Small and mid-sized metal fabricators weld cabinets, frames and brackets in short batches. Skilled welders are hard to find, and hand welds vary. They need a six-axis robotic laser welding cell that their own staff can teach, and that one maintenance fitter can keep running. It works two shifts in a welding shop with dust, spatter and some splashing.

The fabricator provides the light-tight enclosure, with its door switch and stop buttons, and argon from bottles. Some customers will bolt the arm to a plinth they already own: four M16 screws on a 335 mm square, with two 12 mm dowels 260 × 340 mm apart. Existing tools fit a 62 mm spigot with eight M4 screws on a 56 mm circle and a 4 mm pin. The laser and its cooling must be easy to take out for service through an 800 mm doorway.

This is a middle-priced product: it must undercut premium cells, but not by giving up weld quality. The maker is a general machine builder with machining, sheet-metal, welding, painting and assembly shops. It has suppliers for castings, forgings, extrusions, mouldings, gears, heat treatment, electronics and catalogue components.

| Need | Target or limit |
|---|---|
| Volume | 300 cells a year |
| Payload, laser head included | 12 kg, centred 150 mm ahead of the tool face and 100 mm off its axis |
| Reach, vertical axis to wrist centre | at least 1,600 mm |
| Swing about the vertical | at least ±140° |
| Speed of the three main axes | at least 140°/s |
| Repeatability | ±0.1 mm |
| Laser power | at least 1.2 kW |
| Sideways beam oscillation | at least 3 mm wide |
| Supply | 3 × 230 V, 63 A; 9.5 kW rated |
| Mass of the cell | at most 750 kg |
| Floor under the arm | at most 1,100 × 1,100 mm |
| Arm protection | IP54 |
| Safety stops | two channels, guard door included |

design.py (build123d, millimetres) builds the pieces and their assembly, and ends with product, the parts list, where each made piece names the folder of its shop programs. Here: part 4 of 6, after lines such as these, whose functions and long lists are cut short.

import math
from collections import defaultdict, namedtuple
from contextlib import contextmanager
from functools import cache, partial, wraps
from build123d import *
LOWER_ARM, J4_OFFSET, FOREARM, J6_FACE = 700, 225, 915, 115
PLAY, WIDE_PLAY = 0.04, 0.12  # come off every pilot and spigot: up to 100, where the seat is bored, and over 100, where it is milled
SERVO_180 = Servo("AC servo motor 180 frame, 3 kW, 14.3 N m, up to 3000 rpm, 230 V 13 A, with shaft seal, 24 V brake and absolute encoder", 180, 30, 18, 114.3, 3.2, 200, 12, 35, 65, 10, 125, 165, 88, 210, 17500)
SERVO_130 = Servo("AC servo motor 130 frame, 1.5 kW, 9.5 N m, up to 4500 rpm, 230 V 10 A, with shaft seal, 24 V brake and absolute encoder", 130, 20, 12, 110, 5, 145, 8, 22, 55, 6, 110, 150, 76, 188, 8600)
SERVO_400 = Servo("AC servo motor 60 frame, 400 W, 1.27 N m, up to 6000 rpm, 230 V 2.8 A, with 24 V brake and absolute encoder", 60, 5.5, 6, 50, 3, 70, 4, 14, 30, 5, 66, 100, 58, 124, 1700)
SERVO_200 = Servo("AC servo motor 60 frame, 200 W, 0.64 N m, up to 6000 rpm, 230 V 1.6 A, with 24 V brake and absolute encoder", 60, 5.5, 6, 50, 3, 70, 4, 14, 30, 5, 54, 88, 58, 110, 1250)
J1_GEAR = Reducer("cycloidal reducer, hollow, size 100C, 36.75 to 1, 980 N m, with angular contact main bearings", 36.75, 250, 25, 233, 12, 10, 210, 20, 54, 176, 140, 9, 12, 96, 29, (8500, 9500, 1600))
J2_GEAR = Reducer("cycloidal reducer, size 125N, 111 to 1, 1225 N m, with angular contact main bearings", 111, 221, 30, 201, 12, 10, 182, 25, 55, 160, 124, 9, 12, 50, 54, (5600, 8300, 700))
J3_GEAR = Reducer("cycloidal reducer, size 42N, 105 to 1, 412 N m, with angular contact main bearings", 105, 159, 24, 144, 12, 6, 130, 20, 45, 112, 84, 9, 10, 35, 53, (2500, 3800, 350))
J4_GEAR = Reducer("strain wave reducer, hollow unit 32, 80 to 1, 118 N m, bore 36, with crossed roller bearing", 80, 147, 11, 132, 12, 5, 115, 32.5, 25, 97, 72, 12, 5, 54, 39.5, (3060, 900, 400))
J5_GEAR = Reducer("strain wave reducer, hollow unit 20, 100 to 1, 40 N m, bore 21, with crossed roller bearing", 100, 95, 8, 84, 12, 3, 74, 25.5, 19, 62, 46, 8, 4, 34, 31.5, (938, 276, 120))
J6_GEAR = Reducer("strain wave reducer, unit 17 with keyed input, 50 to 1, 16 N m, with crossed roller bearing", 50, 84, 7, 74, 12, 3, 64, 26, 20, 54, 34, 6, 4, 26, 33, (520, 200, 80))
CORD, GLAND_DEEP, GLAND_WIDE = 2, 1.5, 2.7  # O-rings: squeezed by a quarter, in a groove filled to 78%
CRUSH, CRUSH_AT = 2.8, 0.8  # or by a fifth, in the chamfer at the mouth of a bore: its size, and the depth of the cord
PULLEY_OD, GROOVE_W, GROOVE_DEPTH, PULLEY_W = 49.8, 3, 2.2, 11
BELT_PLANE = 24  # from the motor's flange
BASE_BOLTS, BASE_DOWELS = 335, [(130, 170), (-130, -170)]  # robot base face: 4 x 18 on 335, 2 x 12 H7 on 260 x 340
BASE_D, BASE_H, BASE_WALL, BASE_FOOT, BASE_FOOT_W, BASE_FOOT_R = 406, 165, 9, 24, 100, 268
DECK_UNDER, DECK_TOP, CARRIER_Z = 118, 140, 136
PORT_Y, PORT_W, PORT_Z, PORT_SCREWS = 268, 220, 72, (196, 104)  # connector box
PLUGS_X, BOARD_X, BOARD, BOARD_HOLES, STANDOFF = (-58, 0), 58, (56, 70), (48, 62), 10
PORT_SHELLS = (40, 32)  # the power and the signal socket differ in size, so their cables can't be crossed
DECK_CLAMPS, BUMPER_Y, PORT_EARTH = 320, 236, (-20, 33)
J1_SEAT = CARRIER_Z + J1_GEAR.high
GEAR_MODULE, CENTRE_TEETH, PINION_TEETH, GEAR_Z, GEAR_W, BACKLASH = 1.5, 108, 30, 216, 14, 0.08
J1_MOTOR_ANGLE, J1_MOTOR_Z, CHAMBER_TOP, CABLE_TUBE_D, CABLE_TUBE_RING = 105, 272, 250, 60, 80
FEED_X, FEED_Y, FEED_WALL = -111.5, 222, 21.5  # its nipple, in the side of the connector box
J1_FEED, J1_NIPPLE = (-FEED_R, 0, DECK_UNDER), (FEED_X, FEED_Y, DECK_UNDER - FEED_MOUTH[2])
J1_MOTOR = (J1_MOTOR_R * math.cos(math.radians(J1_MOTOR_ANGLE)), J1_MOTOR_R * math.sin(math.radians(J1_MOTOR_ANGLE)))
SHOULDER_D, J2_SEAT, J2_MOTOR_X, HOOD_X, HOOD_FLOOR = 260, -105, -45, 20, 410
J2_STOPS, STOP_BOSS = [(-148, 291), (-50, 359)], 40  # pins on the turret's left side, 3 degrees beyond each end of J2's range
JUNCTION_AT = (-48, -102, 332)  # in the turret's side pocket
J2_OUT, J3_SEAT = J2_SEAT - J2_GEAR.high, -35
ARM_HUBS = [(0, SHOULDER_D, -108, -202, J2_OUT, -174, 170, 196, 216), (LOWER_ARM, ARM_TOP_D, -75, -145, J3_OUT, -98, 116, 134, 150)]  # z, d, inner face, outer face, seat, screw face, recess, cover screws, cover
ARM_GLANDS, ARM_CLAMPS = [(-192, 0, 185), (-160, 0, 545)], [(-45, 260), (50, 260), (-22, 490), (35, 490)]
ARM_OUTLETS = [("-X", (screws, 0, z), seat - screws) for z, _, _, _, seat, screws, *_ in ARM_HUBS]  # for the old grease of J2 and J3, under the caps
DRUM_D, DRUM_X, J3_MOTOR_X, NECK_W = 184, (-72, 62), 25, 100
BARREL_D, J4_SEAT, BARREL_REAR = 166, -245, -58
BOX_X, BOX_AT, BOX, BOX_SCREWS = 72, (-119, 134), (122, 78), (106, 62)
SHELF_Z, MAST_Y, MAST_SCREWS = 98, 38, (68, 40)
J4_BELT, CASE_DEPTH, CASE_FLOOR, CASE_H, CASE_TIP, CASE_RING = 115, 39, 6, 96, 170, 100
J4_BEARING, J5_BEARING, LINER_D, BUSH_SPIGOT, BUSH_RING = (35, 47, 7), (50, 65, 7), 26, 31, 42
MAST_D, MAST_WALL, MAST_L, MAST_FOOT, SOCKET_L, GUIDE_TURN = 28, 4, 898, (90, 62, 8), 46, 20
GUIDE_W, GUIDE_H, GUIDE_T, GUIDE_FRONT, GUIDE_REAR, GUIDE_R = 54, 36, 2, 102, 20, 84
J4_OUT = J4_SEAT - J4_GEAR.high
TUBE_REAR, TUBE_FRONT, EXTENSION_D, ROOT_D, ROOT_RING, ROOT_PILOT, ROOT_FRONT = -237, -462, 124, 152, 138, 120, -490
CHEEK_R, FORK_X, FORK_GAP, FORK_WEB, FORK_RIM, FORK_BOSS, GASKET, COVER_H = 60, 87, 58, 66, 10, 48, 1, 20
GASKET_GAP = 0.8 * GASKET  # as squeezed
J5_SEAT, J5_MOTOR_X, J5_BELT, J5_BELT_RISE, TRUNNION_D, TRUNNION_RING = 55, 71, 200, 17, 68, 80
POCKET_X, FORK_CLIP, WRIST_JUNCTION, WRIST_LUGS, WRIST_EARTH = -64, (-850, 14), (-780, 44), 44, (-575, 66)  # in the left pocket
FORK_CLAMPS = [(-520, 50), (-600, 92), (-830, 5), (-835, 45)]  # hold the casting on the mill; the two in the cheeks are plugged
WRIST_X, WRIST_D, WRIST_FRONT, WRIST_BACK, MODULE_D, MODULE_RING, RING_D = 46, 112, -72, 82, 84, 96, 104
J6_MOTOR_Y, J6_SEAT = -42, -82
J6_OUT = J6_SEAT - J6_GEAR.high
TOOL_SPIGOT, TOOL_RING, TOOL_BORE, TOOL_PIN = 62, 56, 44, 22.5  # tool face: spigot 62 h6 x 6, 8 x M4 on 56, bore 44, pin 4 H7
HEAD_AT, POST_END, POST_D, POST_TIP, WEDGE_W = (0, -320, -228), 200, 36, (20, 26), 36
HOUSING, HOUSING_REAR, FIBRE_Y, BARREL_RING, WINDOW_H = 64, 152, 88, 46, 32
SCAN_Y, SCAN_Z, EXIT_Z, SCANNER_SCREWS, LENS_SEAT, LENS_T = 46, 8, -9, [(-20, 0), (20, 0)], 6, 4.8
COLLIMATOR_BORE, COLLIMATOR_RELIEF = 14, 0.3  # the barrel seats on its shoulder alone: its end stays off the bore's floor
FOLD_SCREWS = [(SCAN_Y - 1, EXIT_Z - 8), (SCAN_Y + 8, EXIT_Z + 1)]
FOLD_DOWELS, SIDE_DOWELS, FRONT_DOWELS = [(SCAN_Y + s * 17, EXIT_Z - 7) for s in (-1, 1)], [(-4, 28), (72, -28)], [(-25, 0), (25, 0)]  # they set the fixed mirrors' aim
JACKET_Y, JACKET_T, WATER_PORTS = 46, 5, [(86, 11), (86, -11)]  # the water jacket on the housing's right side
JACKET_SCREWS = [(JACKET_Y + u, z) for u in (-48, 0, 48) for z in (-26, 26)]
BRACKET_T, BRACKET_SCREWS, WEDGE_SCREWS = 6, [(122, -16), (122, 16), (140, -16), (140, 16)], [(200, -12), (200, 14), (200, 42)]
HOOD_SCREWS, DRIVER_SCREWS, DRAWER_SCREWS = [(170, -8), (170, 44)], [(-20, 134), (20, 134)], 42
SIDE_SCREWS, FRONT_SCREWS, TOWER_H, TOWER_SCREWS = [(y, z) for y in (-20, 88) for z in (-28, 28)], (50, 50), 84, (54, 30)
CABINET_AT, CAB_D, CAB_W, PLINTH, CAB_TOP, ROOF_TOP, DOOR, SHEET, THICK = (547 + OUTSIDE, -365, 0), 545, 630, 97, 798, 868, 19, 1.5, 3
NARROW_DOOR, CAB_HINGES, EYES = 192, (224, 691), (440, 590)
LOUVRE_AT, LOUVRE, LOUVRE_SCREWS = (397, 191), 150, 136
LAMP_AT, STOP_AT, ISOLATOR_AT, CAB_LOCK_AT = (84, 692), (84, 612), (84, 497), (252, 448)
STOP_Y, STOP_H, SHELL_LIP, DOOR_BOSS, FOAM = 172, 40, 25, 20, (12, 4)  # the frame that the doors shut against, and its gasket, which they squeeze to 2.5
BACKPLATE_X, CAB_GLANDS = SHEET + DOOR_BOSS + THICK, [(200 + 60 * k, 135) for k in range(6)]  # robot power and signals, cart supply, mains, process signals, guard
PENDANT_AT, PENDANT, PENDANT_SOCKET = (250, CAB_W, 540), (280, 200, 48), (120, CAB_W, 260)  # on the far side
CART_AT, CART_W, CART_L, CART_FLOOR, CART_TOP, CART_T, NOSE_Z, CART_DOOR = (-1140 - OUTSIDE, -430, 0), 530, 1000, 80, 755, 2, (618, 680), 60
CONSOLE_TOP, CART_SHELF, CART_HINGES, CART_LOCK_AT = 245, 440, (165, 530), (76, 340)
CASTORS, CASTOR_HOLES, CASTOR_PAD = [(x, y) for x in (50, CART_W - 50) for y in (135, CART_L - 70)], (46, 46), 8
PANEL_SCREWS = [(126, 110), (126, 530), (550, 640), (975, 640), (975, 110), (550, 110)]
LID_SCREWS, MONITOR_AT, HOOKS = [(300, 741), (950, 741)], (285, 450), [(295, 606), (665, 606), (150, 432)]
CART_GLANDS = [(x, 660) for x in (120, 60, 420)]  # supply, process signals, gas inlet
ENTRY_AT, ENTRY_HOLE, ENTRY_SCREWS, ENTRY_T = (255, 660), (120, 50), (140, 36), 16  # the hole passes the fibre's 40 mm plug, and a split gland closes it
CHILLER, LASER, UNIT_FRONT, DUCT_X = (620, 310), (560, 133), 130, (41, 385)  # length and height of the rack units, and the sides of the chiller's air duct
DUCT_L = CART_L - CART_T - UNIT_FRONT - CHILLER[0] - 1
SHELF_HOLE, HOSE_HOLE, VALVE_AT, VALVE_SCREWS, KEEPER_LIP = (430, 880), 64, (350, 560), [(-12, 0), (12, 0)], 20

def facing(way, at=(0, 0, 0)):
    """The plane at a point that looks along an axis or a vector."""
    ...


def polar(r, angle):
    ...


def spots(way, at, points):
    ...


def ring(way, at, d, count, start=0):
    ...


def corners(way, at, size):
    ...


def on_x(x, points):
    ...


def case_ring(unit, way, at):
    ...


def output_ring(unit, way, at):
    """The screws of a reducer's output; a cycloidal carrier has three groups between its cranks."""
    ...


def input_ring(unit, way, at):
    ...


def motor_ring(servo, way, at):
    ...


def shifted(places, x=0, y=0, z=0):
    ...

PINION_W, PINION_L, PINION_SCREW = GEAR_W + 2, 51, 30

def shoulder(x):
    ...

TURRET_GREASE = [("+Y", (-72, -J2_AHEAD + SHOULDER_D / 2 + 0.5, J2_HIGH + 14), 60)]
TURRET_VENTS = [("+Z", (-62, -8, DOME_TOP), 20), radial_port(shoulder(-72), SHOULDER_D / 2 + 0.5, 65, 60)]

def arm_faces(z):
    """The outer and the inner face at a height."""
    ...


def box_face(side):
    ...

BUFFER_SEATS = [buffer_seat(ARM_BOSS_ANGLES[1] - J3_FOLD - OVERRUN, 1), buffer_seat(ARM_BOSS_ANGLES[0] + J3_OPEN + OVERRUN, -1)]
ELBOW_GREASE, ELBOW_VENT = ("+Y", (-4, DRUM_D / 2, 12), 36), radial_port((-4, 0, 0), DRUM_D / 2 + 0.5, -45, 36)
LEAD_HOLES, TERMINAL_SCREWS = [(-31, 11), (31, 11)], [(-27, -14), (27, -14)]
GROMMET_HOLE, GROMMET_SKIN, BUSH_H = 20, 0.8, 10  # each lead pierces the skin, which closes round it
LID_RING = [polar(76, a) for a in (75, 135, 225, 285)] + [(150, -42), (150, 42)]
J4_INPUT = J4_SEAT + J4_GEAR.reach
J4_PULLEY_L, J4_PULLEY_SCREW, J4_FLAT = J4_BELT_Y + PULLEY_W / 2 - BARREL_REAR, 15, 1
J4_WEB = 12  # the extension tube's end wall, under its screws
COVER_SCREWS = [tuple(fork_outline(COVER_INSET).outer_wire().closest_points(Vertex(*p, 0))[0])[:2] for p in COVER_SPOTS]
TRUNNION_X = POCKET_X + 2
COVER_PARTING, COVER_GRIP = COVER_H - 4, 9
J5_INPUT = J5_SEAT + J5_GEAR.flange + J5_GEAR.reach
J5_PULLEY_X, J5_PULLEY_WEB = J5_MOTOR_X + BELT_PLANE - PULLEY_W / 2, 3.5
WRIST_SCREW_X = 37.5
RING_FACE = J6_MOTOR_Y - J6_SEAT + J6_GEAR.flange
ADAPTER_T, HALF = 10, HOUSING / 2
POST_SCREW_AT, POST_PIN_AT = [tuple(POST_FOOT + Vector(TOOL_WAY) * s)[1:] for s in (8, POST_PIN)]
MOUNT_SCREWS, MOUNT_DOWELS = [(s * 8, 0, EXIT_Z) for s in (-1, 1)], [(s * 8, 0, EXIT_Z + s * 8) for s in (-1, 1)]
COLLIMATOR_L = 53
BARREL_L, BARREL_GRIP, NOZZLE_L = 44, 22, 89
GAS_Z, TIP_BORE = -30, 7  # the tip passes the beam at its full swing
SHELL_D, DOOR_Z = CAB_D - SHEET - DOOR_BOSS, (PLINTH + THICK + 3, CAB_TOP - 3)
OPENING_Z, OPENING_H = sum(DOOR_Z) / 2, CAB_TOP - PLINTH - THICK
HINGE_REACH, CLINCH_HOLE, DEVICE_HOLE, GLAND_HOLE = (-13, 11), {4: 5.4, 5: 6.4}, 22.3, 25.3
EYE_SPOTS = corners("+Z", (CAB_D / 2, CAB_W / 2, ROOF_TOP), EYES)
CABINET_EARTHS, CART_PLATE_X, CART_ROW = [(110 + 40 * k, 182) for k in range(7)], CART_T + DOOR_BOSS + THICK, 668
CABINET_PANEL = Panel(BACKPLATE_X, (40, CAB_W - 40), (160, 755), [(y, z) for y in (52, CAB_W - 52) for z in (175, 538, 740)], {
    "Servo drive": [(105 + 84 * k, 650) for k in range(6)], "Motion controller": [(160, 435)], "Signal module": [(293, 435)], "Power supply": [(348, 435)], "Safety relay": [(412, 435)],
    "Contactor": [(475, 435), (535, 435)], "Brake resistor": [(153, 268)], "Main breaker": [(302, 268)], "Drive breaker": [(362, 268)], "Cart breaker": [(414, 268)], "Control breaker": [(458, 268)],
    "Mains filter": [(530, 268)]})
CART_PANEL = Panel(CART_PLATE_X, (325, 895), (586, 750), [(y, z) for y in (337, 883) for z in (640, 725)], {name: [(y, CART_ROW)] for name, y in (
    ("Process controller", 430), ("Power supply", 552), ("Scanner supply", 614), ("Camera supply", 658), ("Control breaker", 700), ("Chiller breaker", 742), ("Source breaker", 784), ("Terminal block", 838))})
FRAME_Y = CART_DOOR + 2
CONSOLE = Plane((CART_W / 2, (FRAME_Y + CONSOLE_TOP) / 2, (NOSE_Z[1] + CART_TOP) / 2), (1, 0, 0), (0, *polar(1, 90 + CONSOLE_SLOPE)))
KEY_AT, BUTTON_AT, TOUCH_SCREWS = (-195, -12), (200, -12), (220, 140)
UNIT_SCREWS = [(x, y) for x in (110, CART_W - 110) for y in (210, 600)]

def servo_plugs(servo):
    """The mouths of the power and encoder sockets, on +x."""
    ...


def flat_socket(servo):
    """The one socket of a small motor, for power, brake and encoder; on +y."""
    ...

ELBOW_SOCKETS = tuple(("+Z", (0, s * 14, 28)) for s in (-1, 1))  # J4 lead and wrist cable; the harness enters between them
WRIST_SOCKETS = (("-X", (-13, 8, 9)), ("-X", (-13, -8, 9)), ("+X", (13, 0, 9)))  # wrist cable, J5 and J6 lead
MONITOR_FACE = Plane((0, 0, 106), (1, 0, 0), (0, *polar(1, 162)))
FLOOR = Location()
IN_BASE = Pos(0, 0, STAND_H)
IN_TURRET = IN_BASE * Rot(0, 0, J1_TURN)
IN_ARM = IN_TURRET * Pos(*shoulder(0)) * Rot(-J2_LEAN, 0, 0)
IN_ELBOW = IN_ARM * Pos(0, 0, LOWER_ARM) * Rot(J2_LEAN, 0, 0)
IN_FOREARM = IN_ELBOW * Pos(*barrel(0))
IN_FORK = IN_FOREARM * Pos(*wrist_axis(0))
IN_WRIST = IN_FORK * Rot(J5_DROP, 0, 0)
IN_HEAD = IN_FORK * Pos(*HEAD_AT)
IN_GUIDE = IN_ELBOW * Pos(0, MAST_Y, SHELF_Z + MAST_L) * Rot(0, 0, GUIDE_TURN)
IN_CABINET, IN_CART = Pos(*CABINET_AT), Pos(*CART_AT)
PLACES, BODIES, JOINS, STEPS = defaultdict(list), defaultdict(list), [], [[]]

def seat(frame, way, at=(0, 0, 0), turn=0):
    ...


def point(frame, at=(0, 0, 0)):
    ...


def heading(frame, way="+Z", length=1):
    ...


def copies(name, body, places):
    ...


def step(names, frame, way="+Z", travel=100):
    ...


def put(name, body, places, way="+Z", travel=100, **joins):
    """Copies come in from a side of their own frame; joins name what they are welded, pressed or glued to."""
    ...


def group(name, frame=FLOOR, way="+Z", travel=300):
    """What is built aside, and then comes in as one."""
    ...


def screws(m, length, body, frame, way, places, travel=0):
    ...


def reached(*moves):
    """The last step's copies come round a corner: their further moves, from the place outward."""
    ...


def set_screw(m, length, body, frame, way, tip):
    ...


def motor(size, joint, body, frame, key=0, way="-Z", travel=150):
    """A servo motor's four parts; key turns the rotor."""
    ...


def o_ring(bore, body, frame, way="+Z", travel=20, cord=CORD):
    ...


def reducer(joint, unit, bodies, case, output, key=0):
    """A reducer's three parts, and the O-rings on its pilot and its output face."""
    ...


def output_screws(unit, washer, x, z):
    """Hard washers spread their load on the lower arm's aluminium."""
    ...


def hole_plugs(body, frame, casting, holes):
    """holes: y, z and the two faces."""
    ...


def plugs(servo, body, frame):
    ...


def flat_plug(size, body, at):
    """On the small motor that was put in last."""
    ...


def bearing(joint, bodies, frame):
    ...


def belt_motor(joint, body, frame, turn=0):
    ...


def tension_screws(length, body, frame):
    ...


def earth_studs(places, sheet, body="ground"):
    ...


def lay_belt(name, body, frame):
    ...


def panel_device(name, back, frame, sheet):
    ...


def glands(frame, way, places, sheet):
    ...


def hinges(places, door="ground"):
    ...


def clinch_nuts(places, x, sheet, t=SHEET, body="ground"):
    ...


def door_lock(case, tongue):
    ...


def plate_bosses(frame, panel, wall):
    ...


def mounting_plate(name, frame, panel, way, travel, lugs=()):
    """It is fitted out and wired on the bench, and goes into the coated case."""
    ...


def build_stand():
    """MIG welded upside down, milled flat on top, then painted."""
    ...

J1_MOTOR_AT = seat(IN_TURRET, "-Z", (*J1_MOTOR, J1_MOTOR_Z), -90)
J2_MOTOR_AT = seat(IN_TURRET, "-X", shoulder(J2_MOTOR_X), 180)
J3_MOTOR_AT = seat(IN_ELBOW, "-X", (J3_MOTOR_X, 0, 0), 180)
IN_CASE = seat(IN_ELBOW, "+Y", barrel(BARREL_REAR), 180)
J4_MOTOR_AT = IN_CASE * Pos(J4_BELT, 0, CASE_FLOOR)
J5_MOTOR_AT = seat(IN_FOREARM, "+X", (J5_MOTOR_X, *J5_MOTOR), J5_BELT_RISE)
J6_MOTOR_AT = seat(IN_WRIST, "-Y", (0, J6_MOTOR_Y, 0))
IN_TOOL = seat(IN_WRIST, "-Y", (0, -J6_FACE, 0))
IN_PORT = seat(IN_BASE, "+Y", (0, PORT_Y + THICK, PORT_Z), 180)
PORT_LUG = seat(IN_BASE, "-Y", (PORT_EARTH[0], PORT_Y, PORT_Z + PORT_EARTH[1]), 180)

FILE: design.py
FEED_ELBOWS = [seat(IN_BASE, "+X", shifted([J1_NIPPLE], x=FEED_WALL)[0], 180), seat(IN_BASE, "-Z", J1_FEED, -90)]
IN_BOX = seat(IN_ELBOW, "+X", box_face(1))
BOX_LUG = seat(IN_BOX, "-Z", (0, 14, 0))
ARM_FITTINGS = [seat(IN_ARM, "-X", at) for at in ARM_GLANDS]
BOX_FITTING = seat(IN_ELBOW, "-X", (-BOX_X - THICK, *BOX_AT))
BOX_JUNCTION, FORK_JUNCTION = seat(IN_BOX, "-Z", (0, TERMINAL_SCREWS[0][1], 0), 90), seat(IN_FOREARM, "-X", (POCKET_X, *WRIST_JUNCTION))
BOX_PLUGS, FORK_PLUGS = [seat(BOX_JUNCTION, *s) for s in ELBOW_SOCKETS], [seat(FORK_JUNCTION, *s) for s in WRIST_SOCKETS]
FORK_LUG = seat(IN_FOREARM, "-X", (POCKET_X, *WRIST_EARTH))
J5_MOTOR_TURN = -90  # its socket looks to the hand hole
J4_PLUG, J5_PLUG, J6_PLUG = (seat(at, "+Y", flat_socket(servo)) for at, servo in ((J4_MOTOR_AT, SERVO_400), (J5_MOTOR_AT * Rot(0, 0, J5_MOTOR_TURN), SERVO_400), (J6_MOTOR_AT, SERVO_200)))
SPARE_PLUGS = [(156 + 13 * k, -88, 2 + 3 * abs(k)) for k in (0, -2, -1, 1, 2)]


def build_j1():
    gear_at = IN_TURRET * Pos(0, 0, GEAR_Z) * Rot(0, 0, J1_MOTOR_ANGLE)
    pinion_turn = J1_MOTOR_ANGLE + 180 / PINION_TEETH
    pinion_at = IN_TURRET * Pos(*J1_MOTOR, GEAR_Z - 1) * Rot(0, 0, pinion_turn)
    with group("J1", travel=200):
        put("Base", "ground", IN_BASE)
        with group("turret", travel=100):
            turret = put("Turret", "turret", IN_TURRET)
            put("Seal 60x80", "turret", seat(IN_TURRET, "-Z", (0, 0, CHAMBER_TOP + 10)), travel=120, press=turret)
            with group("J1 reducer", way="-Z", travel=120):
                reducer("J1", J1_GEAR, ("turret", "ground", "J1 gear"), *(seat(f, "-Z", (0, 0, J1_SEAT)) for f in (IN_TURRET, IN_BASE)), key=-J1_MOTOR_ANGLE)
                put("Centre gear", "J1 gear", gear_at, travel=30)
                screws(5, 20, "J1 gear", gear_at, "+Z", input_ring(J1_GEAR, "+Z", (0, 0, GEAR_W)))
            screws(10, 40, "turret", IN_TURRET, "-Z", case_ring(J1_GEAR, "-Z", (0, 0, J1_SEAT - J1_GEAR.flange)))
        screws(12, 40, "ground", IN_BASE, "-Z", output_ring(J1_GEAR, "-Z", (0, 0, DECK_UNDER)))
        o_ring(CABLE_TUBE_D, "ground", IN_BASE * Pos(0, 0, DECK_UNDER + GLAND_WIDE / 2), "-Z", 130)
        put("Cable tube", "ground", IN_BASE * Pos(0, 0, DECK_UNDER), "-Z", 290)
        screws(5, 16, "ground", IN_BASE, "-Z", ring("-Z", (0, 0, DECK_UNDER - 6), CABLE_TUBE_RING, 4, 45))
        put("Grease elbow", "ground", FEED_ELBOWS[0], travel=12)
        reached((0, 80, 0))
        put("Grease elbow", "ground", FEED_ELBOWS[1], travel=130)
        put("Grease nipple", "ground", seat(IN_BASE, "-X", J1_NIPPLE), travel=12)
        put("Stop bumper", "ground", IN_BASE * Pos(0, BUMPER_Y, DECK_TOP), travel=30)
    bolts = corners("+Z", (0, 0, BASE_FOOT), (BASE_BOLTS, BASE_BOLTS))
    put("Washer M16", "ground", [IN_BASE * Pos(*p) for p in bolts], travel=20)
    screws(16, 45, "ground", IN_BASE, "+Z", shifted(bolts, z=3))
    with group("connector plate", IN_PORT, travel=60):
        plate_at, board_at = IN_BASE * Pos(0, PORT_Y, PORT_Z), seat(IN_PORT, "-Z", (BOARD_X, 0, -THICK))
        earth_studs([PORT_LUG], put("Connector plate", "ground", plate_at))
        for name, x, shell in zip(("Harness socket", "Signal socket"), PLUGS_X, PORT_SHELLS):
            put(name, "ground", IN_PORT * Pos(x, 0, 0), travel=20)
            put(f"Lock nut M{shell}", "ground", IN_PORT * Pos(x, 0, -THICK), "-Z", 20)
        put("Standoff", "ground", [board_at * Pos(*p) for p in corners("+Z", (0, 0, 0), BOARD_HOLES)], travel=10)
        put("Battery board", "ground", board_at * Pos(0, 0, STANDOFF), travel=20)
        screws(3, 6, "ground", board_at, "+Z", corners("+Z", (0, 0, STANDOFF + 1.6), BOARD_HOLES))
    screws(5, 12, "ground", IN_PORT, "+Z", corners("+Z", (0, 0, 0), PORT_SCREWS))
    for name, x in zip(("Harness plug", "Signal plug"), PLUGS_X):
        put(name, "ground", IN_PORT * Pos(x, 0, 0), travel=30)
    o_ring(SERVO_130.pilot, "turret", IN_TURRET * Pos(*J1_MOTOR, J1_MOTOR_Z - CRUSH_AT))
    with group("J1 drive", travel=100):
        put("Pinion", "J1 rotor", pinion_at)
        motor(130, "J1", "turret", J1_MOTOR_AT, key=90 - pinion_turn)
        set_screw(5, 6, "J1 rotor", pinion_at, "-X", (-SERVO_130.shaft / 2, 0, PINION_SCREW))
    screws(8, 25, "turret", J1_MOTOR_AT, "-Z", motor_ring(SERVO_130, "-Z", (0, 0, -SERVO_130.flange)))
    plugs(SERVO_130, "turret", J1_MOTOR_AT)
    junction_at = seat(IN_TURRET, "-X", JUNCTION_AT)
    put("Turret junction", "turret", junction_at)
    screws(4, 10, "turret", junction_at, "+Z", [(0, s * 34, 3) for s in (-1, 1)])
    for name, ports in (("Grease nipple", TURRET_GREASE), ("Grease plug", TURRET_VENTS)):
        for way, at, _ in ports:
            put(name, "turret", seat(IN_TURRET, way, at), travel=12)


def build_j2():
    put("Seal 50x72", "turret", seat(IN_TURRET, "-X", shoulder(J2_MOTOR_X - 7)), "-Z", press=["Turret-1"])  # each lip seal's open side looks to the grease
    put("Stop bumper", "turret", [seat(IN_TURRET, "-X", p) for p in on_x(J2_SEAT, J2_STOPS)], travel=30)
    with group("J2 reducer", IN_TURRET, "-X", 150):
        reducer("J2", J2_GEAR, ("turret", "lower arm", "J2 rotor"), seat(IN_TURRET, "-X", shoulder(J2_SEAT)), seat(IN_ARM, "-X", (J2_SEAT, 0, 0)))
    screws(10, 45, "turret", IN_TURRET, "-X", case_ring(J2_GEAR, "-X", shoulder(J2_SEAT - J2_GEAR.flange)))
    motor(180, "J2", "turret", J2_MOTOR_AT, key=180)
    screws(12, 35, "turret", J2_MOTOR_AT, "-Z", motor_ring(SERVO_180, "-Z", (0, 0, -SERVO_180.flange)))
    plugs(SERVO_180, "turret", J2_MOTOR_AT)
    arm = put("Lower arm", "lower arm", IN_ARM, "-X", 150)
    output_screws(J2_GEAR, 2.5, ARM_HUBS[0][5], 0)
    hole_plugs("lower arm", IN_ARM, arm, [(y, z, arm_faces(z)) for y, z in ARM_CLAMPS])
    put("Conduit fitting", "lower arm", ARM_FITTINGS, travel=20)


def build_j3():
    with group("elbow", IN_ELBOW, "+X", 60):
        elbow = put("Elbow housing", "elbow", IN_ELBOW)
        put("Seal 35x52", "elbow", seat(IN_ELBOW, "-X", (J3_MOTOR_X - 8, 0, 0)), "-Z", press=elbow)
        for way, at in BUFFER_SEATS:
            put("Stop buffer", "elbow", seat(IN_ELBOW, way, at), travel=14)
        with group("J3 reducer", IN_ELBOW, "-X", 150):
            reducer("J3", J3_GEAR, ("elbow", "lower arm", "J3 rotor"), seat(IN_ELBOW, "-X", (J3_SEAT, 0, 0)), seat(IN_ARM, "-X", (J3_SEAT, 0, LOWER_ARM)))
        screws(6, 35, "elbow", IN_ELBOW, "-X", case_ring(J3_GEAR, "-X", (J3_SEAT - J3_GEAR.flange, 0, 0)))
        motor(130, "J3", "elbow", J3_MOTOR_AT, key=180)
        screws(8, 25, "elbow", J3_MOTOR_AT, "-Z", motor_ring(SERVO_130, "-Z", (0, 0, -SERVO_130.flange)))
        plugs(SERVO_130, "elbow", J3_MOTOR_AT)
        put("Grease nipple", "elbow", seat(IN_ELBOW, *ELBOW_GREASE[:2]), travel=12)
        put("Grease plug", "elbow", seat(IN_ELBOW, *ELBOW_VENT[:2]), travel=12)
        left = seat(IN_ELBOW, "-X", box_face(-1))
        with group("inlet cover", left, travel=20):
            put("Inlet cover", "elbow", left)
            put("Conduit fitting", "elbow", BOX_FITTING, travel=20)
            put("Lock nut M25", "elbow", left, "-Z", 20)
        screws(4, 12, "elbow", left, "+Z", corners("+Z", (0, 0, THICK), BOX_SCREWS))
        with group("junction cover", IN_BOX, travel=50):
            cover = put("Junction cover", "elbow", IN_BOX)
            earth_studs([BOX_LUG], cover, "elbow")
            put("Grommet", "elbow", [IN_BOX * Pos(*p, THICK) for p in LEAD_HOLES], travel=10, snap=cover)
            junction = put("Elbow junction", "elbow", BOX_JUNCTION, travel=20)
            put("Lead plug", "elbow", BOX_PLUGS, travel=10, press=junction)
            screws(3, 6, "elbow", IN_BOX, "-Z", [(*p, -3) for p in TERMINAL_SCREWS])
        screws(4, 12, "elbow", IN_BOX, "+Z", corners("+Z", (0, 0, THICK), BOX_SCREWS))
    put("Spare plug", "elbow", [IN_ELBOW * Pos(*p) for p in SPARE_PLUGS], "-Y", 60)
    output_screws(J3_GEAR, 2, ARM_HUBS[1][5], LOWER_ARM)
    put("Grease plug", "lower arm", [seat(IN_ARM, way, at) for way, at, _ in ARM_OUTLETS], travel=60)
    for name, (z, _, _, outer, _, _, _, cover_ring, _) in zip(("Shoulder cap", "Elbow cap"), ARM_HUBS):
        put(name, "lower arm", seat(IN_ARM, "-X", (outer, 0, z)), travel=20)
        screws(5, 10, "lower arm", IN_ARM, "-X", ring("-X", (outer - 2, 0, z), cover_ring, 4, 45))


def build_j4():
    gear_at, shaft_at, pulley_at = seat(IN_FOREARM, "-Y", (0, J4_SEAT, 0)), seat(IN_FOREARM, "+Y", (0, J4_INPUT, 0)), IN_CASE
    with group("J4 reducer", gear_at, travel=260):
        reducer("J4", J4_GEAR, ("elbow", "forearm", "J4 shaft"), gear_at, gear_at)
        put("J4 shaft", "J4 shaft", shaft_at, travel=20)
        screws(4, 12, "J4 shaft", shaft_at, "+Z", input_ring(J4_GEAR, "+Z", (0, 0, 6)))
    screws(5, 20, "elbow", gear_at, "+Z", case_ring(J4_GEAR, "+Z", (0, 0, J4_GEAR.flange)))
    bearing("J4", ("J4 shaft", "elbow"), IN_CASE * Pos(0, 0, -J4_BEARING[2]))
    put("J4 pulley", "J4 shaft", pulley_at, travel=50)
    for way in ("+X", "+Y"):
        set_screw(5, 6, "J4 shaft", pulley_at, way, facing(way, (0, 0, J4_PULLEY_SCREW)).offset(J4_BEARING[0] / 2 - J4_FLAT).origin)
    put("Belt case", "elbow", IN_CASE, travel=45)
    screws(6, 16, "elbow", IN_CASE, "+Z", ring("+Z", (0, 0, CASE_FLOOR), CASE_RING, 4, 45))
    with group("J4 drive", IN_CASE, travel=170):
        belt_motor("J4", "elbow", J4_MOTOR_AT)
    flat_plug(400, "elbow", J4_PLUG)
    lay_belt("J4 belt", "elbow", IN_CASE * Pos(0, 0, CASE_FLOOR + BELT_PLANE))
    tension_screws(12, "elbow", J4_MOTOR_AT)
    put("Belt lid", "elbow", IN_CASE * Pos(0, 0, CASE_DEPTH), travel=20)
    screws(4, 12, "elbow", IN_CASE, "+Z", spots("+Z", (0, 0, CASE_DEPTH + THICK), LID_RING))
    with group("extension", IN_FOREARM, "-Y", 280):
        tube = put("Extension tube", "forearm", IN_FOREARM)
        put("Liner", "forearm", seat(IN_FOREARM, "+Y", (0, J4_OUT, 0)), travel=60, press=tube)
        put("Dowel 4x10", "forearm", seat(IN_FOREARM, "-Y", (0, TUBE_FRONT + 5, ROOT_RING / 2)), travel=12, press=tube)
    seats = output_ring(J4_GEAR, "-Y", (0, J4_OUT - J4_WEB, 0))
    put("Washer M5", "forearm", [seat(IN_FOREARM, "-Y", p) for p in seats], travel=220)
    screws(5, 20, "forearm", IN_FOREARM, "-Y", shifted(seats, y=-1), travel=220)
    bush_at = IN_CASE * Pos(0, 0, CASE_DEPTH + THICK)
    bush = put("Liner bush", "elbow", bush_at, travel=20)  # it centres itself on the liner before its screws are tightened
    screws(3, 8, "elbow", bush_at, "+Z", ring("+Z", (0, 0, 5), BUSH_RING, 3, 60))
    put("Grommet", "elbow", bush_at * Pos(0, 0, BUSH_H), travel=10, snap=bush)


def build_j5():
    gear_x, pulley_at, trunnion_at = J5_SEAT + J5_GEAR.flange, seat(IN_FORK, "+X", (J5_PULLEY_X, 0, 0), J5_BELT_RISE), seat(IN_FORK, "+X", (TRUNNION_X, 0, 0))
    fork = put("Fork", "forearm", IN_FOREARM, "-Y", 20)
    hole_plugs("forearm", IN_FOREARM, fork, [(y, z, (POCKET_X, FORK_WEB)) for y, z in FORK_CLAMPS[2:]])
    for x, y, z in ring("+Y", (0, TUBE_FRONT + 17, 0), ROOT_RING, 8, 22.5):  # a ball-end bit reaches them past the tube's bell, 7 degrees off their axis
        screws(5, 25, "forearm", IN_FOREARM, "+Y", [(x, y, z)])
        reached(heading(IN_FOREARM, (x, 0, z), 60))
    put("Wrist body", "wrist", IN_WRIST, "-Y", 180)
    with group("J5 reducer", IN_FORK, "+X", 150):
        reducer("J5", J5_GEAR, ("forearm", "wrist", "J5 input"), *(seat(f, "-X", (gear_x, 0, 0)) for f in (IN_FORK, IN_WRIST)), key=-J5_BELT_RISE)
    screws(3, 14, "forearm", IN_FORK, "+X", case_ring(J5_GEAR, "+X", (gear_x, 0, 0)))
    screws(4, 14, "wrist", IN_WRIST, "-X", output_ring(J5_GEAR, "-X", (WRIST_SCREW_X, 0, 0)))
    with group("trunnion", IN_FORK, "-X", 60):
        put("Trunnion", "forearm", trunnion_at)
        bearing("J5", ("forearm", "wrist"), seat(IN_FORK, "+X", (-WRIST_X, 0, 0)))
        JOINS.append(["J5 bearing inner-1", "Trunnion-1", "press"])
    screws(4, 16, "forearm", trunnion_at, "-Z", ring("-Z", (0, 0, -5), TRUNNION_RING, 4, 45))
    put("Cable clip", "forearm", seat(IN_FOREARM, "-X", (POCKET_X, *FORK_CLIP)), travel=30)
    screws(4, 8, "forearm", IN_FOREARM, "-X", on_x(POCKET_X - 2, [FORK_CLIP]))
    put("J5 pulley", "J5 input", pulley_at, travel=20)
    screws(3, 8, "J5 input", pulley_at, "+Z", input_ring(J5_GEAR, "+Z", (0, 0, J5_INPUT - J5_PULLEY_X + J5_PULLEY_WEB)))
    with group("J5 drive", J5_MOTOR_AT, travel=140):
        belt_motor("J5", "forearm", J5_MOTOR_AT, J5_MOTOR_TURN)
    flat_plug(400, "forearm", J5_PLUG)
    reached(heading(IN_FOREARM, "-X", 120))
    lay_belt("J5 belt", "forearm", pulley_at * Pos(0, 0, PULLEY_W / 2))
    tension_screws(16, "forearm", J5_MOTOR_AT)


def close_fork():
    """The J6 lead has come out through the trunnion with its motor's going in. The leads are plugged in, and the covers go on."""
    junction = put("Wrist junction", "forearm", FORK_JUNCTION, travel=40)
    screws(4, 10, "forearm", FORK_JUNCTION, "+Z", [(0, s * WRIST_LUGS / 2, 3) for s in (-1, 1)])
    for at in FORK_PLUGS:
        put("Lead plug", "forearm", at, travel=8, press=junction)
        reached(heading(IN_FOREARM, "-X", 40))
    for name, z in (("Earth lug", 0), ("Toothed washer M5", 1.2)):
        put(name, "forearm", FORK_LUG * Pos(0, 0, z), travel=30)
    screws(5, 10, "forearm", FORK_LUG, "+Z", [(0, 0, 1.8)])
    for name, way, side in (("Right fork cover", "+X", 1), ("Left fork cover", "-X", -1)):
        put("Fork gasket", "forearm", IN_FOREARM * Pos(side * (FORK_X + GASKET_GAP / 2) - GASKET / 2, 0, 0), way, 30)
        put(name, "forearm", IN_FOREARM * Pos(side * (FORK_X + GASKET_GAP), 0, 0), way, 30)
        screws(4, 16, "forearm", IN_FOREARM, way, on_x(side * (FORK_X + GASKET_GAP + COVER_GRIP), COVER_SCREWS))


def build_j6():
    gear_at, flange_at = seat(IN_WRIST, "-Y", (0, J6_SEAT, 0)), seat(IN_WRIST, "-Y", (0, J6_OUT, 0))
    o_ring(MODULE_D, "wrist", seat(IN_WRIST, "-Y", (0, WRIST_FRONT + CRUSH_AT, 0)))
    with group("J6 module", J6_MOTOR_AT, travel=160):
        put("Wrist ring", "wrist", J6_MOTOR_AT)
        motor(200, "J6", "wrist", J6_MOTOR_AT, travel=40)
        screws(4, 12, "wrist", J6_MOTOR_AT, "-Z", motor_ring(SERVO_200, "-Z", (0, 0, -SERVO_200.flange)))
        flat_plug(200, "wrist", J6_PLUG)
        with group("J6 reducer", gear_at, travel=150):
            reducer("J6", J6_GEAR, ("wrist", "flange", "J6 rotor"), gear_at, gear_at)
        screws(3, 14, "wrist", gear_at, "+Z", case_ring(J6_GEAR, "+Z", (0, 0, J6_GEAR.flange)))
    screws(4, 16, "wrist", J6_MOTOR_AT, "+Z", ring("+Z", (0, 0, RING_FACE - 8), MODULE_RING, 6, 30))
    with group("pinned flange", flange_at, travel=20):  # the pin is pressed in on the bench, so that the reducer's bearing takes none of the force
        flange = put("Tool flange", "flange", flange_at)
        put("Dowel 4x10", "flange", IN_TOOL * Pos(*polar(TOOL_RING / 2, TOOL_PIN), -5), travel=12, press=flange)
    screws(4, 12, "flange", flange_at, "+Z", output_ring(J6_GEAR, "+Z", (0, 0, 5)))


IN_TOWER = IN_HEAD * Pos(0, FIBRE_Y, HALF)
IN_NOZZLE = IN_HEAD * Pos(0, 0, -HALF - WINDOW_H - BARREL_L)
MIRROR_MOTORS = {"Top mirror": seat(IN_HEAD, "+Z", (0, SCAN_Y, HALF)), "Side mirror": seat(IN_HEAD, "-X", (-HALF - 4, FIBRE_Y, SCAN_Z))}
JACKET_X = HALF + GASKET_GAP + JACKET_T
WATER_ELBOWS = [seat(IN_HEAD, "+X", at, turn) for at, turn in zip(on_x(JACKET_X, WATER_PORTS), (90, 135))]


def lens(name, frame):
    """An O-ring holds it down in its seat."""
    put(name, "flange", frame, travel=20)
    o_ring(25, "flange", frame * Pos(0, 0, (LENS_T + LENS_SEAT) / 2), cord=1.5)


def build_head():
    top, left, front, side = IN_HEAD * Pos(0, 0, HALF), IN_HEAD * Pos(-HALF, 0, 0), IN_HEAD * Pos(0, -HALF, 0), HALF + BRACKET_T
    drawer_at, barrel_at = IN_HEAD * Pos(0, 0, -HALF - WINDOW_H / 2), IN_HEAD * Pos(0, 0, -HALF - WINDOW_H)
    put("Head adapter", "flange", IN_TOOL, travel=20)
    screws(4, 16, "flange", IN_TOOL, "+Z", ring("+Z", (0, 0, ADAPTER_T), TOOL_RING, 8))
    with group("laser head", IN_TOOL, travel=40):
        put("Mirror housing", "flange", IN_HEAD)
        with group("fold mirror", left, "-X", 60):
            cover = put("Housing cover", "flange", left)
            put("Dowel 3x8", "flange", [seat(left, "+X", p) for p in on_x(-4, SIDE_DOWELS + FOLD_DOWELS)], travel=10, press=cover)
            put("Fold mirror", "flange", IN_HEAD, "+X", 20)
            screws(3, 10, "flange", left, "-X", on_x(-4, FOLD_SCREWS))
        screws(3, 10, "flange", left, "-X", on_x(-4, SIDE_SCREWS))
        with group("dichroic", front, "-Y", 60):
            cover = put("Mirror cover", "flange", front)
            put("Dowel 3x8", "flange", [seat(front, "+Y", p) for p in spots("-Y", (0, -4, 0), FRONT_DOWELS) + shifted(MOUNT_DOWELS, y=-4)], travel=10, press=cover)
            put("Dichroic mirror", "flange", front, "+Y", 20)
            screws(3, 10, "flange", front, "-Y", shifted(MOUNT_SCREWS, y=-4))
        screws(3, 8, "flange", front, "-Y", corners("-Y", (0, -4, 0), FRONT_SCREWS))
        put("Jacket gasket", "flange", IN_HEAD * Pos(HALF + (GASKET_GAP - GASKET) / 2, 0, 0), "+X", 20)
        put("Jacket cover", "flange", IN_HEAD * Pos(HALF + GASKET_GAP, 0, 0), "+X", 20)
        screws(3, 12, "flange", IN_HEAD, "+X", on_x(JACKET_X, JACKET_SCREWS))
        put("Water elbow", "flange", WATER_ELBOWS, travel=10)
        put("Collimator block", "flange", IN_TOWER, travel=20)
        screws(4, 14, "flange", IN_TOWER, "+Z", corners("+Z", (0, 0, 8), TOWER_SCREWS))
        lens("Collimating lens", IN_TOWER * Pos(0, 0, TOWER_H - COLLIMATOR_BORE))
        put("Collimator barrel", "flange", IN_TOWER * Pos(0, 0, TOWER_H), travel=20)
        set_screw(4, 6, "flange", IN_TOWER, "+Y", (0, 17 - PLAY / 2, TOWER_H - 7))
        put("Fibre plug", "flange", IN_TOWER * Pos(0, 0, TOWER_H + COLLIMATOR_L), travel=20)
        put("Mirror driver", "flange", top, travel=20)
        screws(4, 60, "flange", top, "+Z", [(x, y, 53) for x, y in DRIVER_SCREWS])
        for name, at in MIRROR_MOTORS.items():
            step(copies(name + " motor", "flange", at) + copies(name, name.lower(), at), at, travel=55)
            screws(3, 5, "flange", at, "+Z", spots("+Z", (0, 0, 2), SCANNER_SCREWS))
        step(copies("Camera lens", "flange", top) + copies("Camera", "flange", top), top, travel=20)
        with group("focus", way="-Z", travel=20):
            put("Window block", "flange", IN_HEAD * Pos(0, 0, -HALF))
            lens("Focusing lens", IN_HEAD * Pos(0, 0, -HALF - LENS_SEAT))
        put("Nozzle holder", "flange", barrel_at, "-Z", 20)
        screws(4, 60, "flange", barrel_at, "-Z", ring("-Z", (0, 0, -BARREL_GRIP), BARREL_RING, 4, 45))
        with group("drawer", IN_HEAD, "-Y", 50):
            put("Window drawer", "flange", drawer_at)
            put("Protective window", "flange", drawer_at * Pos(0, 0, -1), travel=10)
            for way, z in (("+Z", 2), ("-Z", -2)):
                put("Window seal", "flange", seat(drawer_at, way, (0, 0, z)), travel=10)
        screws(3, 10, "flange", drawer_at, "-Y", [(s * DRAWER_SCREWS / 2, -33, 0) for s in (-1, 1)])
        put("Nozzle tube", "flange", IN_NOZZLE, "-Z", 25)
        set_screw(4, 5, "flange", IN_NOZZLE, "+Y", (0, 14 - PLAY / 2, 6))
        put("Nozzle tip", "flange", IN_NOZZLE * Pos(0, 0, -NOZZLE_L), "-Z", 20)
        put("Gas valve", "flange", IN_NOZZLE * Pos(0, 0, GAS_Z), "+Y", 15)
        put("Head bracket", "flange", IN_HEAD, "+X", 30)
        screws(5, 16, "flange", IN_HEAD, "+X", on_x(side, BRACKET_SCREWS))
        wedge = put("Head wedge", "flange", IN_HEAD, "-X", 20)
        screws(5, 30, "flange", IN_HEAD, "+X", on_x(side, WEDGE_SCREWS))
        put("Head connector", "flange", IN_HEAD * Pos(side, 0, 0), "+X", 20)
        screws(4, 20, "flange", IN_HEAD, "+X", on_x(side + 14, HOOD_SCREWS))
    put("Dowel 6x32", "flange", seat(IN_HEAD, "-X", (16, *POST_PIN_AT)), travel=40, press=wedge)
    set_screw(6, 8, "flange", IN_HEAD, "-X", ((PLAY - POST_TIP[0]) / 2, *POST_SCREW_AT))


def build_mast():
    """Both weldments are MIG welded."""
    foot_at = IN_ELBOW * Pos(0, MAST_Y, SHELF_Z)
    with group("mast", travel=40):
        foot = put("Mast foot", "elbow", foot_at)
        put("Mast", "elbow", foot_at * Pos(0, 0, MAST_FOOT[2]), travel=20, weld=foot)
    screws(6, 16, "elbow", foot_at, "+Z", corners("+Z", (0, 0, MAST_FOOT[2]), MAST_SCREWS))
    with group("cable guide", travel=60):
        floor = put("Guide floor", "elbow", IN_GUIDE)
        put("Guide socket", "elbow", IN_GUIDE, "-Z", 20, weld=floor)
        for x, way in ((GUIDE_W / 2, "+X"), (-GUIDE_W / 2 - GUIDE_T, "-X")):
            put("Guide cheek", "elbow", IN_GUIDE * Pos(x, 0, 0), way, 20, weld=floor)
    set_screw(6, 6, "elbow", IN_GUIDE, "+X", (MAST_D / 2, 0, 12 - SOCKET_L))


def on_door(at):
    return seat(IN_CABINET, "+X", (CAB_D, *at))


CABINET_LUGS = [seat(IN_CABINET, "+X", (BACKPLATE_X, *at), -90) for at in CABINET_EARTHS]
MAINS_LUG = CABINET_LUGS[4]
DOOR_LUGS = [seat(IN_CABINET, "-X", (CAB_D - SHEET, y, 380), -90) for y in (70, CAB_W - 70)]
IN_LOUVRE = seat(IN_CABINET, "-Y", (LOUVRE_AT[0], 0, LOUVRE_AT[1]))
IN_PENDANT, PENDANT_PORT = IN_CABINET * Pos(*PENDANT_AT) * Pos(0, 4, 2), seat(IN_CABINET, "+Y", PENDANT_SOCKET)

DOORS = {"cabinet": ([seat(IN_CABINET, "+Y", (SHELL_D, CAB_W, z), 180) for z in CAB_HINGES], on_door(CAB_LOCK_AT)),  # hinges and lock
         "cart": ([seat(IN_CART, "+X", (CART_W, CART_DOOR + 1, z), 180) for z in CART_HINGES], seat(IN_CART, "-Y", (CART_LOCK_AT[0], 0, CART_LOCK_AT[1])))}


def build_cabinet():
    """The case is stitch welded, then powder coated."""
    stops = [IN_CABINET * Pos(SHELL_D, 0, z) for z in (PLINTH + THICK + STOP_H / 2, CAB_TOP - STOP_H / 2)]
    turned_round = IN_CABINET * Pos(CAB_D, CAB_W, 0) * Rot(0, 0, 180)
    near, far = [seat(IN_CABINET, "-Y", (SHELL_D, 0, z)) for z in CAB_HINGES], DOORS["cabinet"][0]
    floor = put("Cabinet floor", "ground", IN_CABINET * Pos(0, 0, PLINTH))
    for at in (IN_CABINET, turned_round):
        put("Plinth", "ground", at, "-Z", 20, weld=floor)
    with group("cabinet walls", travel=20):
        shell = put("Cabinet shell", "ground", IN_CABINET, weld=floor)
        plate_bosses(IN_CABINET, CABINET_PANEL, shell)
        cradle = put("Pendant cradle", "ground", IN_CABINET * Pos(*PENDANT_AT), "+Y", 20, weld=shell)
    ceiling = put("Cabinet ceiling", "ground", IN_CABINET * Pos(0, 0, CAB_TOP), travel=20, weld=shell)
    with group("roof", travel=20):
        roof = put("Roof", "ground", IN_CABINET, weld=ceiling)
        put("Weld nut M10", "ground", [IN_CABINET * Pos(*p) for p in shifted(EYE_SPOTS, z=-2)], "-Z", 20, weld=roof)
    for at in (IN_CABINET, turned_round):
        put("Roof end", "ground", at, "-Y", 20, weld=roof + ceiling)
    for at, plate in zip(stops, (floor, ceiling)):
        put("Door stop", "ground", at, "+X", 40, weld=plate + shell)
    put("Eye bolt", "ground", [IN_CABINET * Pos(*p) for p in EYE_SPOTS], travel=20)
    for places in (near, far):
        clinch_nuts(places, HINGE_REACH[0], shell)
    glands(IN_CABINET, "-X", on_x(0, CAB_GLANDS), SHEET)
    reached((0, 0, 100), (CAB_D, 0, 0))
    put("Pendant socket", "ground", PENDANT_PORT, travel=20)
    put("Lock nut M25", "ground", PENDANT_PORT * Pos(0, 0, -SHEET), "-Z", 60)
    reached((CAB_D, 0, 0))
    put("Pendant plug", "ground", PENDANT_PORT, travel=30)
    put("Teach pendant", "ground", IN_PENDANT, travel=350, rests=cradle)
    mounting_plate("Backplate", IN_CABINET, CABINET_PANEL, "+X", 600, CABINET_LUGS)
    put("Filter fan", "ground", IN_LOUVRE, travel=60)
    screws(4, 6, "ground", IN_LOUVRE, "-Z", corners("-Z", (0, 0, -SHEET), (LOUVRE_SCREWS, LOUVRE_SCREWS)), travel=60)
    reached((0, 0, 100), (CAB_D / 2, 0, 0))
    put("Door gasket", "ground", IN_CABINET * Pos(SHELL_D, CAB_W / 2, OPENING_Z), "+X", 40, glue=shell)
    with group("switch door", way="+X", travel=90):
        door = put("Switch door", "ground", IN_CABINET)
        clinch_nuts(near, HINGE_REACH[1], door)
        earth_studs(DOOR_LUGS[:1], door)
        for at in stops:
            put("Door boss", "ground", seat(at, "-X", (DOOR_BOSS, STOP_Y, 0)), travel=30, weld=door)
        strip = put("Door strip", "ground", IN_CABINET, "-X", 30, weld=door)
        put("Strip gasket", "ground", IN_CABINET * Pos(SHELL_D, NARROW_DOOR + 1 + FOAM[0] / 2, OPENING_Z), "+X", 30, glue=strip)
        panel_device("Pilot lamp", "Lamp block", on_door(LAMP_AT), SHEET)
        panel_device("Emergency stop", "Stop block", on_door(STOP_AT), SHEET)
        step(copies("Isolator", "ground", on_door(ISOLATOR_AT)) + copies("Isolator knob", "ground", on_door(ISOLATOR_AT)), on_door(ISOLATOR_AT), travel=30)
        put("Isolator block", "ground", on_door(ISOLATOR_AT) * Pos(0, 0, -SHEET), "-Z", 20)
    hinges(near)
    for at in stops:
        screws(5, 10, "ground", at, "-X", [(-THICK, STOP_Y, 0)])
        reached((0, CAB_W / 3, 0), (0, 0, OPENING_Z - at.position.Z), (100, 0, 0))
    with group("cabinet door", way="+Y", travel=16):
        door = put("Cabinet door", "cabinet door", IN_CABINET)
        clinch_nuts(far, HINGE_REACH[1], door, body="cabinet door")
        earth_studs(DOOR_LUGS[1:], door, "cabinet door")
        door_lock("cabinet", "Lock tongue")
    reached((60, 0, 0))
    hinges(far, "cabinet door")


CART_LUG = seat(IN_CART, "-Y", (CART_GLANDS[0][0] - 50, CART_L - CART_T, 600))
IN_VALVE = seat(IN_CART, "-Y", (VALVE_AT[0], CART_L - CART_T, VALVE_AT[1]))
IN_CONSOLE = IN_CART * CONSOLE.location
IN_MONITOR = IN_CART * Pos(*MONITOR_AT, CART_TOP + CART_T)


def build_cart():
    """The frame is stitch welded, then powder coated."""
    hinge_at, entry = DOORS["cart"][0], IN_CART * Pos(ENTRY_AT[0], CART_L, ENTRY_AT[1])
    trays = put("Cart tray", "ground", IN_CART * Pos(0, 0, CART_FLOOR))
    frames = []
    for name, out, inward, x, face in (("left frame", "-X", "+X", 0, CART_T), ("right frame", "+X", "-X", CART_W - CART_T, CART_W - CART_T)):
        with group(name, way=out, travel=20):
            frames += put("Cart frame", "ground", IN_CART * Pos(x, 0, 0), weld=trays)
            put("Clinch nut M4", "ground", [seat(IN_CART, inward, p) for p in on_x(face, PANEL_SCREWS + LID_SCREWS)], travel=10, press=frames[-1:])
            if x == 0:
                plate_bosses(IN_CART, CART_PANEL, frames)
    duct = []
    for turn in (0, 180):
        duct += put("Air duct", "ground", IN_CART * Pos(sum(DUCT_X) / 2, CART_L - CART_T - DUCT_L / 2, CART_FLOOR + THICK) * Rot(0, 0, turn), travel=40, weld=trays + duct)
    trays = trays + put("Cart tray", "ground", IN_CART * Pos(0, 0, CART_SHELF), "-Y", CART_L, weld=frames)
    put("Lock keeper", "ground", IN_CART * Pos(0, FRAME_Y, CART_LOCK_AT[1]), "-Y", 40, weld=frames[:1])
    back = put("Cart back", "ground", IN_CART * Pos(0, CART_L - CART_T, 0), "+Y", 20, weld=frames + trays)
    earth_studs([CART_LUG], back)
    put("Clinch nut M5", "ground", [seat(entry, "-Y", p) for p in corners("-Y", (0, -CART_T, 0), ENTRY_SCREWS)], travel=10, press=back)
    put("Console", "ground", IN_CART, travel=150, weld=frames)
    nose = put("Nose", "ground", IN_CART, "-Y", 20, weld=frames)
    put("Nose top", "ground", IN_CART, travel=20, weld=nose)
    castor_at = [seat(IN_CART, "+Z", (x, y, CART_FLOOR - CASTOR_PAD), 90) for x, y in CASTORS]
    put("Castor pad", "ground", castor_at, "-Z", 20, weld=trays[:1])
    clinch_nuts(hinge_at, HINGE_REACH[0], frames[1:], CART_T)
    put("Castor", "ground", castor_at, "-Z", 20)
    screws(6, 12, "ground", IN_CART, "-Z", [p for x, y in CASTORS for p in corners("-Z", (x, y, CART_FLOOR - CASTOR_PAD - 5), CASTOR_HOLES)])
    glands(IN_CART, "+Y", [(x, CART_L, z) for x, z in CART_GLANDS], CART_T)
    put("Hose grommet", "ground", IN_CART * Pos(*SHELF_HOLE, CART_SHELF + THICK), travel=330, snap=trays[1:])
    put("Solenoid valve", "ground", IN_VALVE, "+Y", 220)
    screws(4, 8, "ground", IN_VALVE, "-Z", spots("-Z", (0, 0, -CART_T), VALVE_SCREWS))
    step(copies("Touch panel", "ground", IN_CONSOLE) + copies("Touch screen", "ground", IN_CONSOLE * Pos(0, 4, 24.5)), IN_CONSOLE, travel=20)
    screws(4, 10, "ground", IN_CONSOLE, "-Z", corners("-Z", (0, 0, -CART_T), TOUCH_SCREWS), travel=20)
    reached((0, CART_L / 2, 0), (0, 0, 200))
    for name, back, at in (("Key switch", "Key block", KEY_AT), ("Start button", "Button block", BUTTON_AT)):
        panel_device(name, back, IN_CONSOLE * Pos(*at, 0), CART_T)
        reached((0, CART_L / 2, 0), (0, 0, 200))
    for name, z in (("Laser source", CART_SHELF), ("Chiller", CART_FLOOR)):
        put(name, "ground", IN_CART * Pos(0, 0, z + THICK), "-Y", 780)
        screws(6, 12, "ground", IN_CART, "-Z", [(x, y, z) for x, y in UNIT_SCREWS])
    mounting_plate("Cart plate", IN_CART, CART_PANEL, "+Z", 200)
    for turn in (0, 180):
        put("Split gland", "ground", entry * Pos(0, ENTRY_T / 2, 0) * Rot(turn, 0, 0), travel=20)
    screws(5, 20, "ground", entry, "+Y", corners("+Y", (0, ENTRY_T, 0), ENTRY_SCREWS))
    put("Cart lid", "ground", IN_CART, travel=40)
    put("Side panel", "ground", IN_CART * Pos(-SHEET, 0, 0), "-X", 20)
    with group("hook panel", way="+X", travel=20):
        panel = put("Side panel", "ground", IN_CART * Pos(CART_W, 0, 0))
        put("Cart hook", "ground", [IN_CART * Pos(CART_W + SHEET, *at) for at in HOOKS], "+X", 20, weld=panel)
    for way, side, x in (("-X", -1, 0), ("+X", 1, CART_W)):
        screws(4, 6, "ground", IN_CART, way, on_x(x + side * SHEET, PANEL_SCREWS) + on_x(x + side * CART_T, LID_SCREWS))
    with group("cart door", way="+X", travel=14):
        clinch_nuts(hinge_at, HINGE_REACH[1], put("Cart door", "cart door", IN_CART), body="cart door")
        door_lock("cart", "Long lock tongue")
    reached((0, -100, 0))
    hinges(hinge_at, "cart door")
    step(copies("Monitor", "ground", IN_MONITOR) + copies("Monitor screen", "ground", IN_MONITOR * MONITOR_FACE.location * Pos(0, 6, -1.5)), FLOOR, travel=20)
    JOINS.extend([["Monitor-1", "Cart lid-1", "rests"], ["Monitor screen-1", "Monitor-1", "glue"], ["Touch screen-1", "Touch panel-1", "glue"]])


def build_cell():
    for build in (build_stand, build_j1, build_j2, build_j3, build_j4, build_j5, build_j6, close_fork, build_head, build_mast):
        build()
    with group("cabinet", way="+X", travel=100):
        build_cabinet()
    with group("laser cart", way="-X", travel=100):
        build_cart()


# ================================================================ cables
# Supply: 3 x 230 V, 50 A at most, through the isolator, a C63 main breaker and the mains filter (63 A each) to three breakers: C25 for the drives, C40 for the cart, C6 for the fan and the 24 V supply.
# Protective earth has a stud on the galvanised backplate for each lead: mains (10 mm2, as its cores), the two doors, the cart, the drives, filter and supply, and the robot's base; from there it runs on to the elbow junction and the fork, and in each motor's lead.
# 230 V rail (two contactors in series, 25 A): six servo drives, 15 A rated and 45 A peak each. The 12 ohm brake resistor on their common DC link takes 12 kW at 385 V; J1 to J3 give back 7.3 kW at rated torque.
# 24 V rail (power supply, 10 A): motion controller 1.7 A, signal module and pendant 1 A, the drives' logic 2.4 A, six brakes 3.6 A through the drives' brake outputs, safety relay, contactor coils and pilot lamp 0.7 A.
# 5 V rail (each drive, 0.3 A): its absolute encoder; the battery board in the base keeps the six turn counters on 3.6 V, from a spare cell in its second socket while the cell is changed.
# J1 to J6: drive 1 to 6 - power and signal harness - base sockets. J1 and J2 motor, brake and encoder: own leads through the cable tube; J2's 31 A peak has the 46 A poles.
# J3 to J6: arm harness through the cable tube, turret junction, conduits and lower arm to the elbow junction; from there the J3 and J4 leads, and the wrist cable through the liner to the wrist junction with the J5 and J6 leads.
# The stop buttons of cabinet and pendant, the guard switch and, in teaching, the enabling switch open both channels of the safety relay: both contactors drop, the drives' torque is cut, the brakes close and the laser's interlock opens.
# The pendant jogs, teaches and starts the arm. The motion controller's signal module gives the cart's process controller beam on, gas on, wobble on and the power (0 to 10 V), and reads ready and fault.
# Cart, 230 V 32 A from its terminal block: C25 for the laser source (22 A), C13 for the chiller (9 A), C6 for three supplies. 24 V 10 A: process controller, touch panel, key, button and gas valve.
# 15 V 4 A, both poles: mirror driver and the two scanners. 12 V 2 A: camera and monitor. The process controller fires the source only while the chiller reports flow.
# Argon comes from a bottle through the solenoid valve. Water cools the fibre's plug and then the head's jacket. Fibre, water, gas and head leads share the grey sleeve.
def cable(d, *runs, finish="black rubber"):
    """Runs smoothly through (body, frame, points)."""
    stations = [(body, Vector(point(frame, p))) for body, frame, points in runs for p in points]
    legs = [(b - a).normalized() for (_, a), (_, b) in zip(stations, stations[1:])]
    ways = [(a + b).normalized() for a, b in zip(legs[:1] + legs, legs + legs[-1:])]
    return {"d": d, "finish": finish, "through": [[body, [round(v, 2) for v in at], [round(v, 3) for v in way]] for (body, at), way in zip(stations, ways)]}


EARTH = "green and yellow plastic"


def from_lug(frame, body="ground"):
    return body, frame, [(17, 0, 3), (28, 0, 12)]


def backward(run):
    return *run[:2], run[2][::-1]


def up_the_tube(socket, lane):
    x, y = polar(15, lane)
    return "ground", IN_BASE, [(PLUGS_X[socket] + x / 2, PORT_Y - 11, PORT_Z + y / 2), (PLUGS_X[socket] / 2 + x, 170, 58 + y), (x, 60, 48 + y), (x, y + 4, 90), (x, y, DECK_UNDER), (x, y, J1_MOTOR_Z + 6)]


def into_plug(body, frame, servo, k):
    x, y, z = servo_plugs(servo)[k]
    return body, frame, [(x + 46, y, z), (x + 32, y, z)] if servo is SERVO_180 else [(x + 10, y - 40, z), (x + 10, y - 26, z)]


def from_plug(body, frame):
    return body, frame, [(0, 0, 14), (0, 0, 20)]


def into_flat_plug(body, frame):
    return body, frame, [(0, 16, 5), (0, 11, 5)]
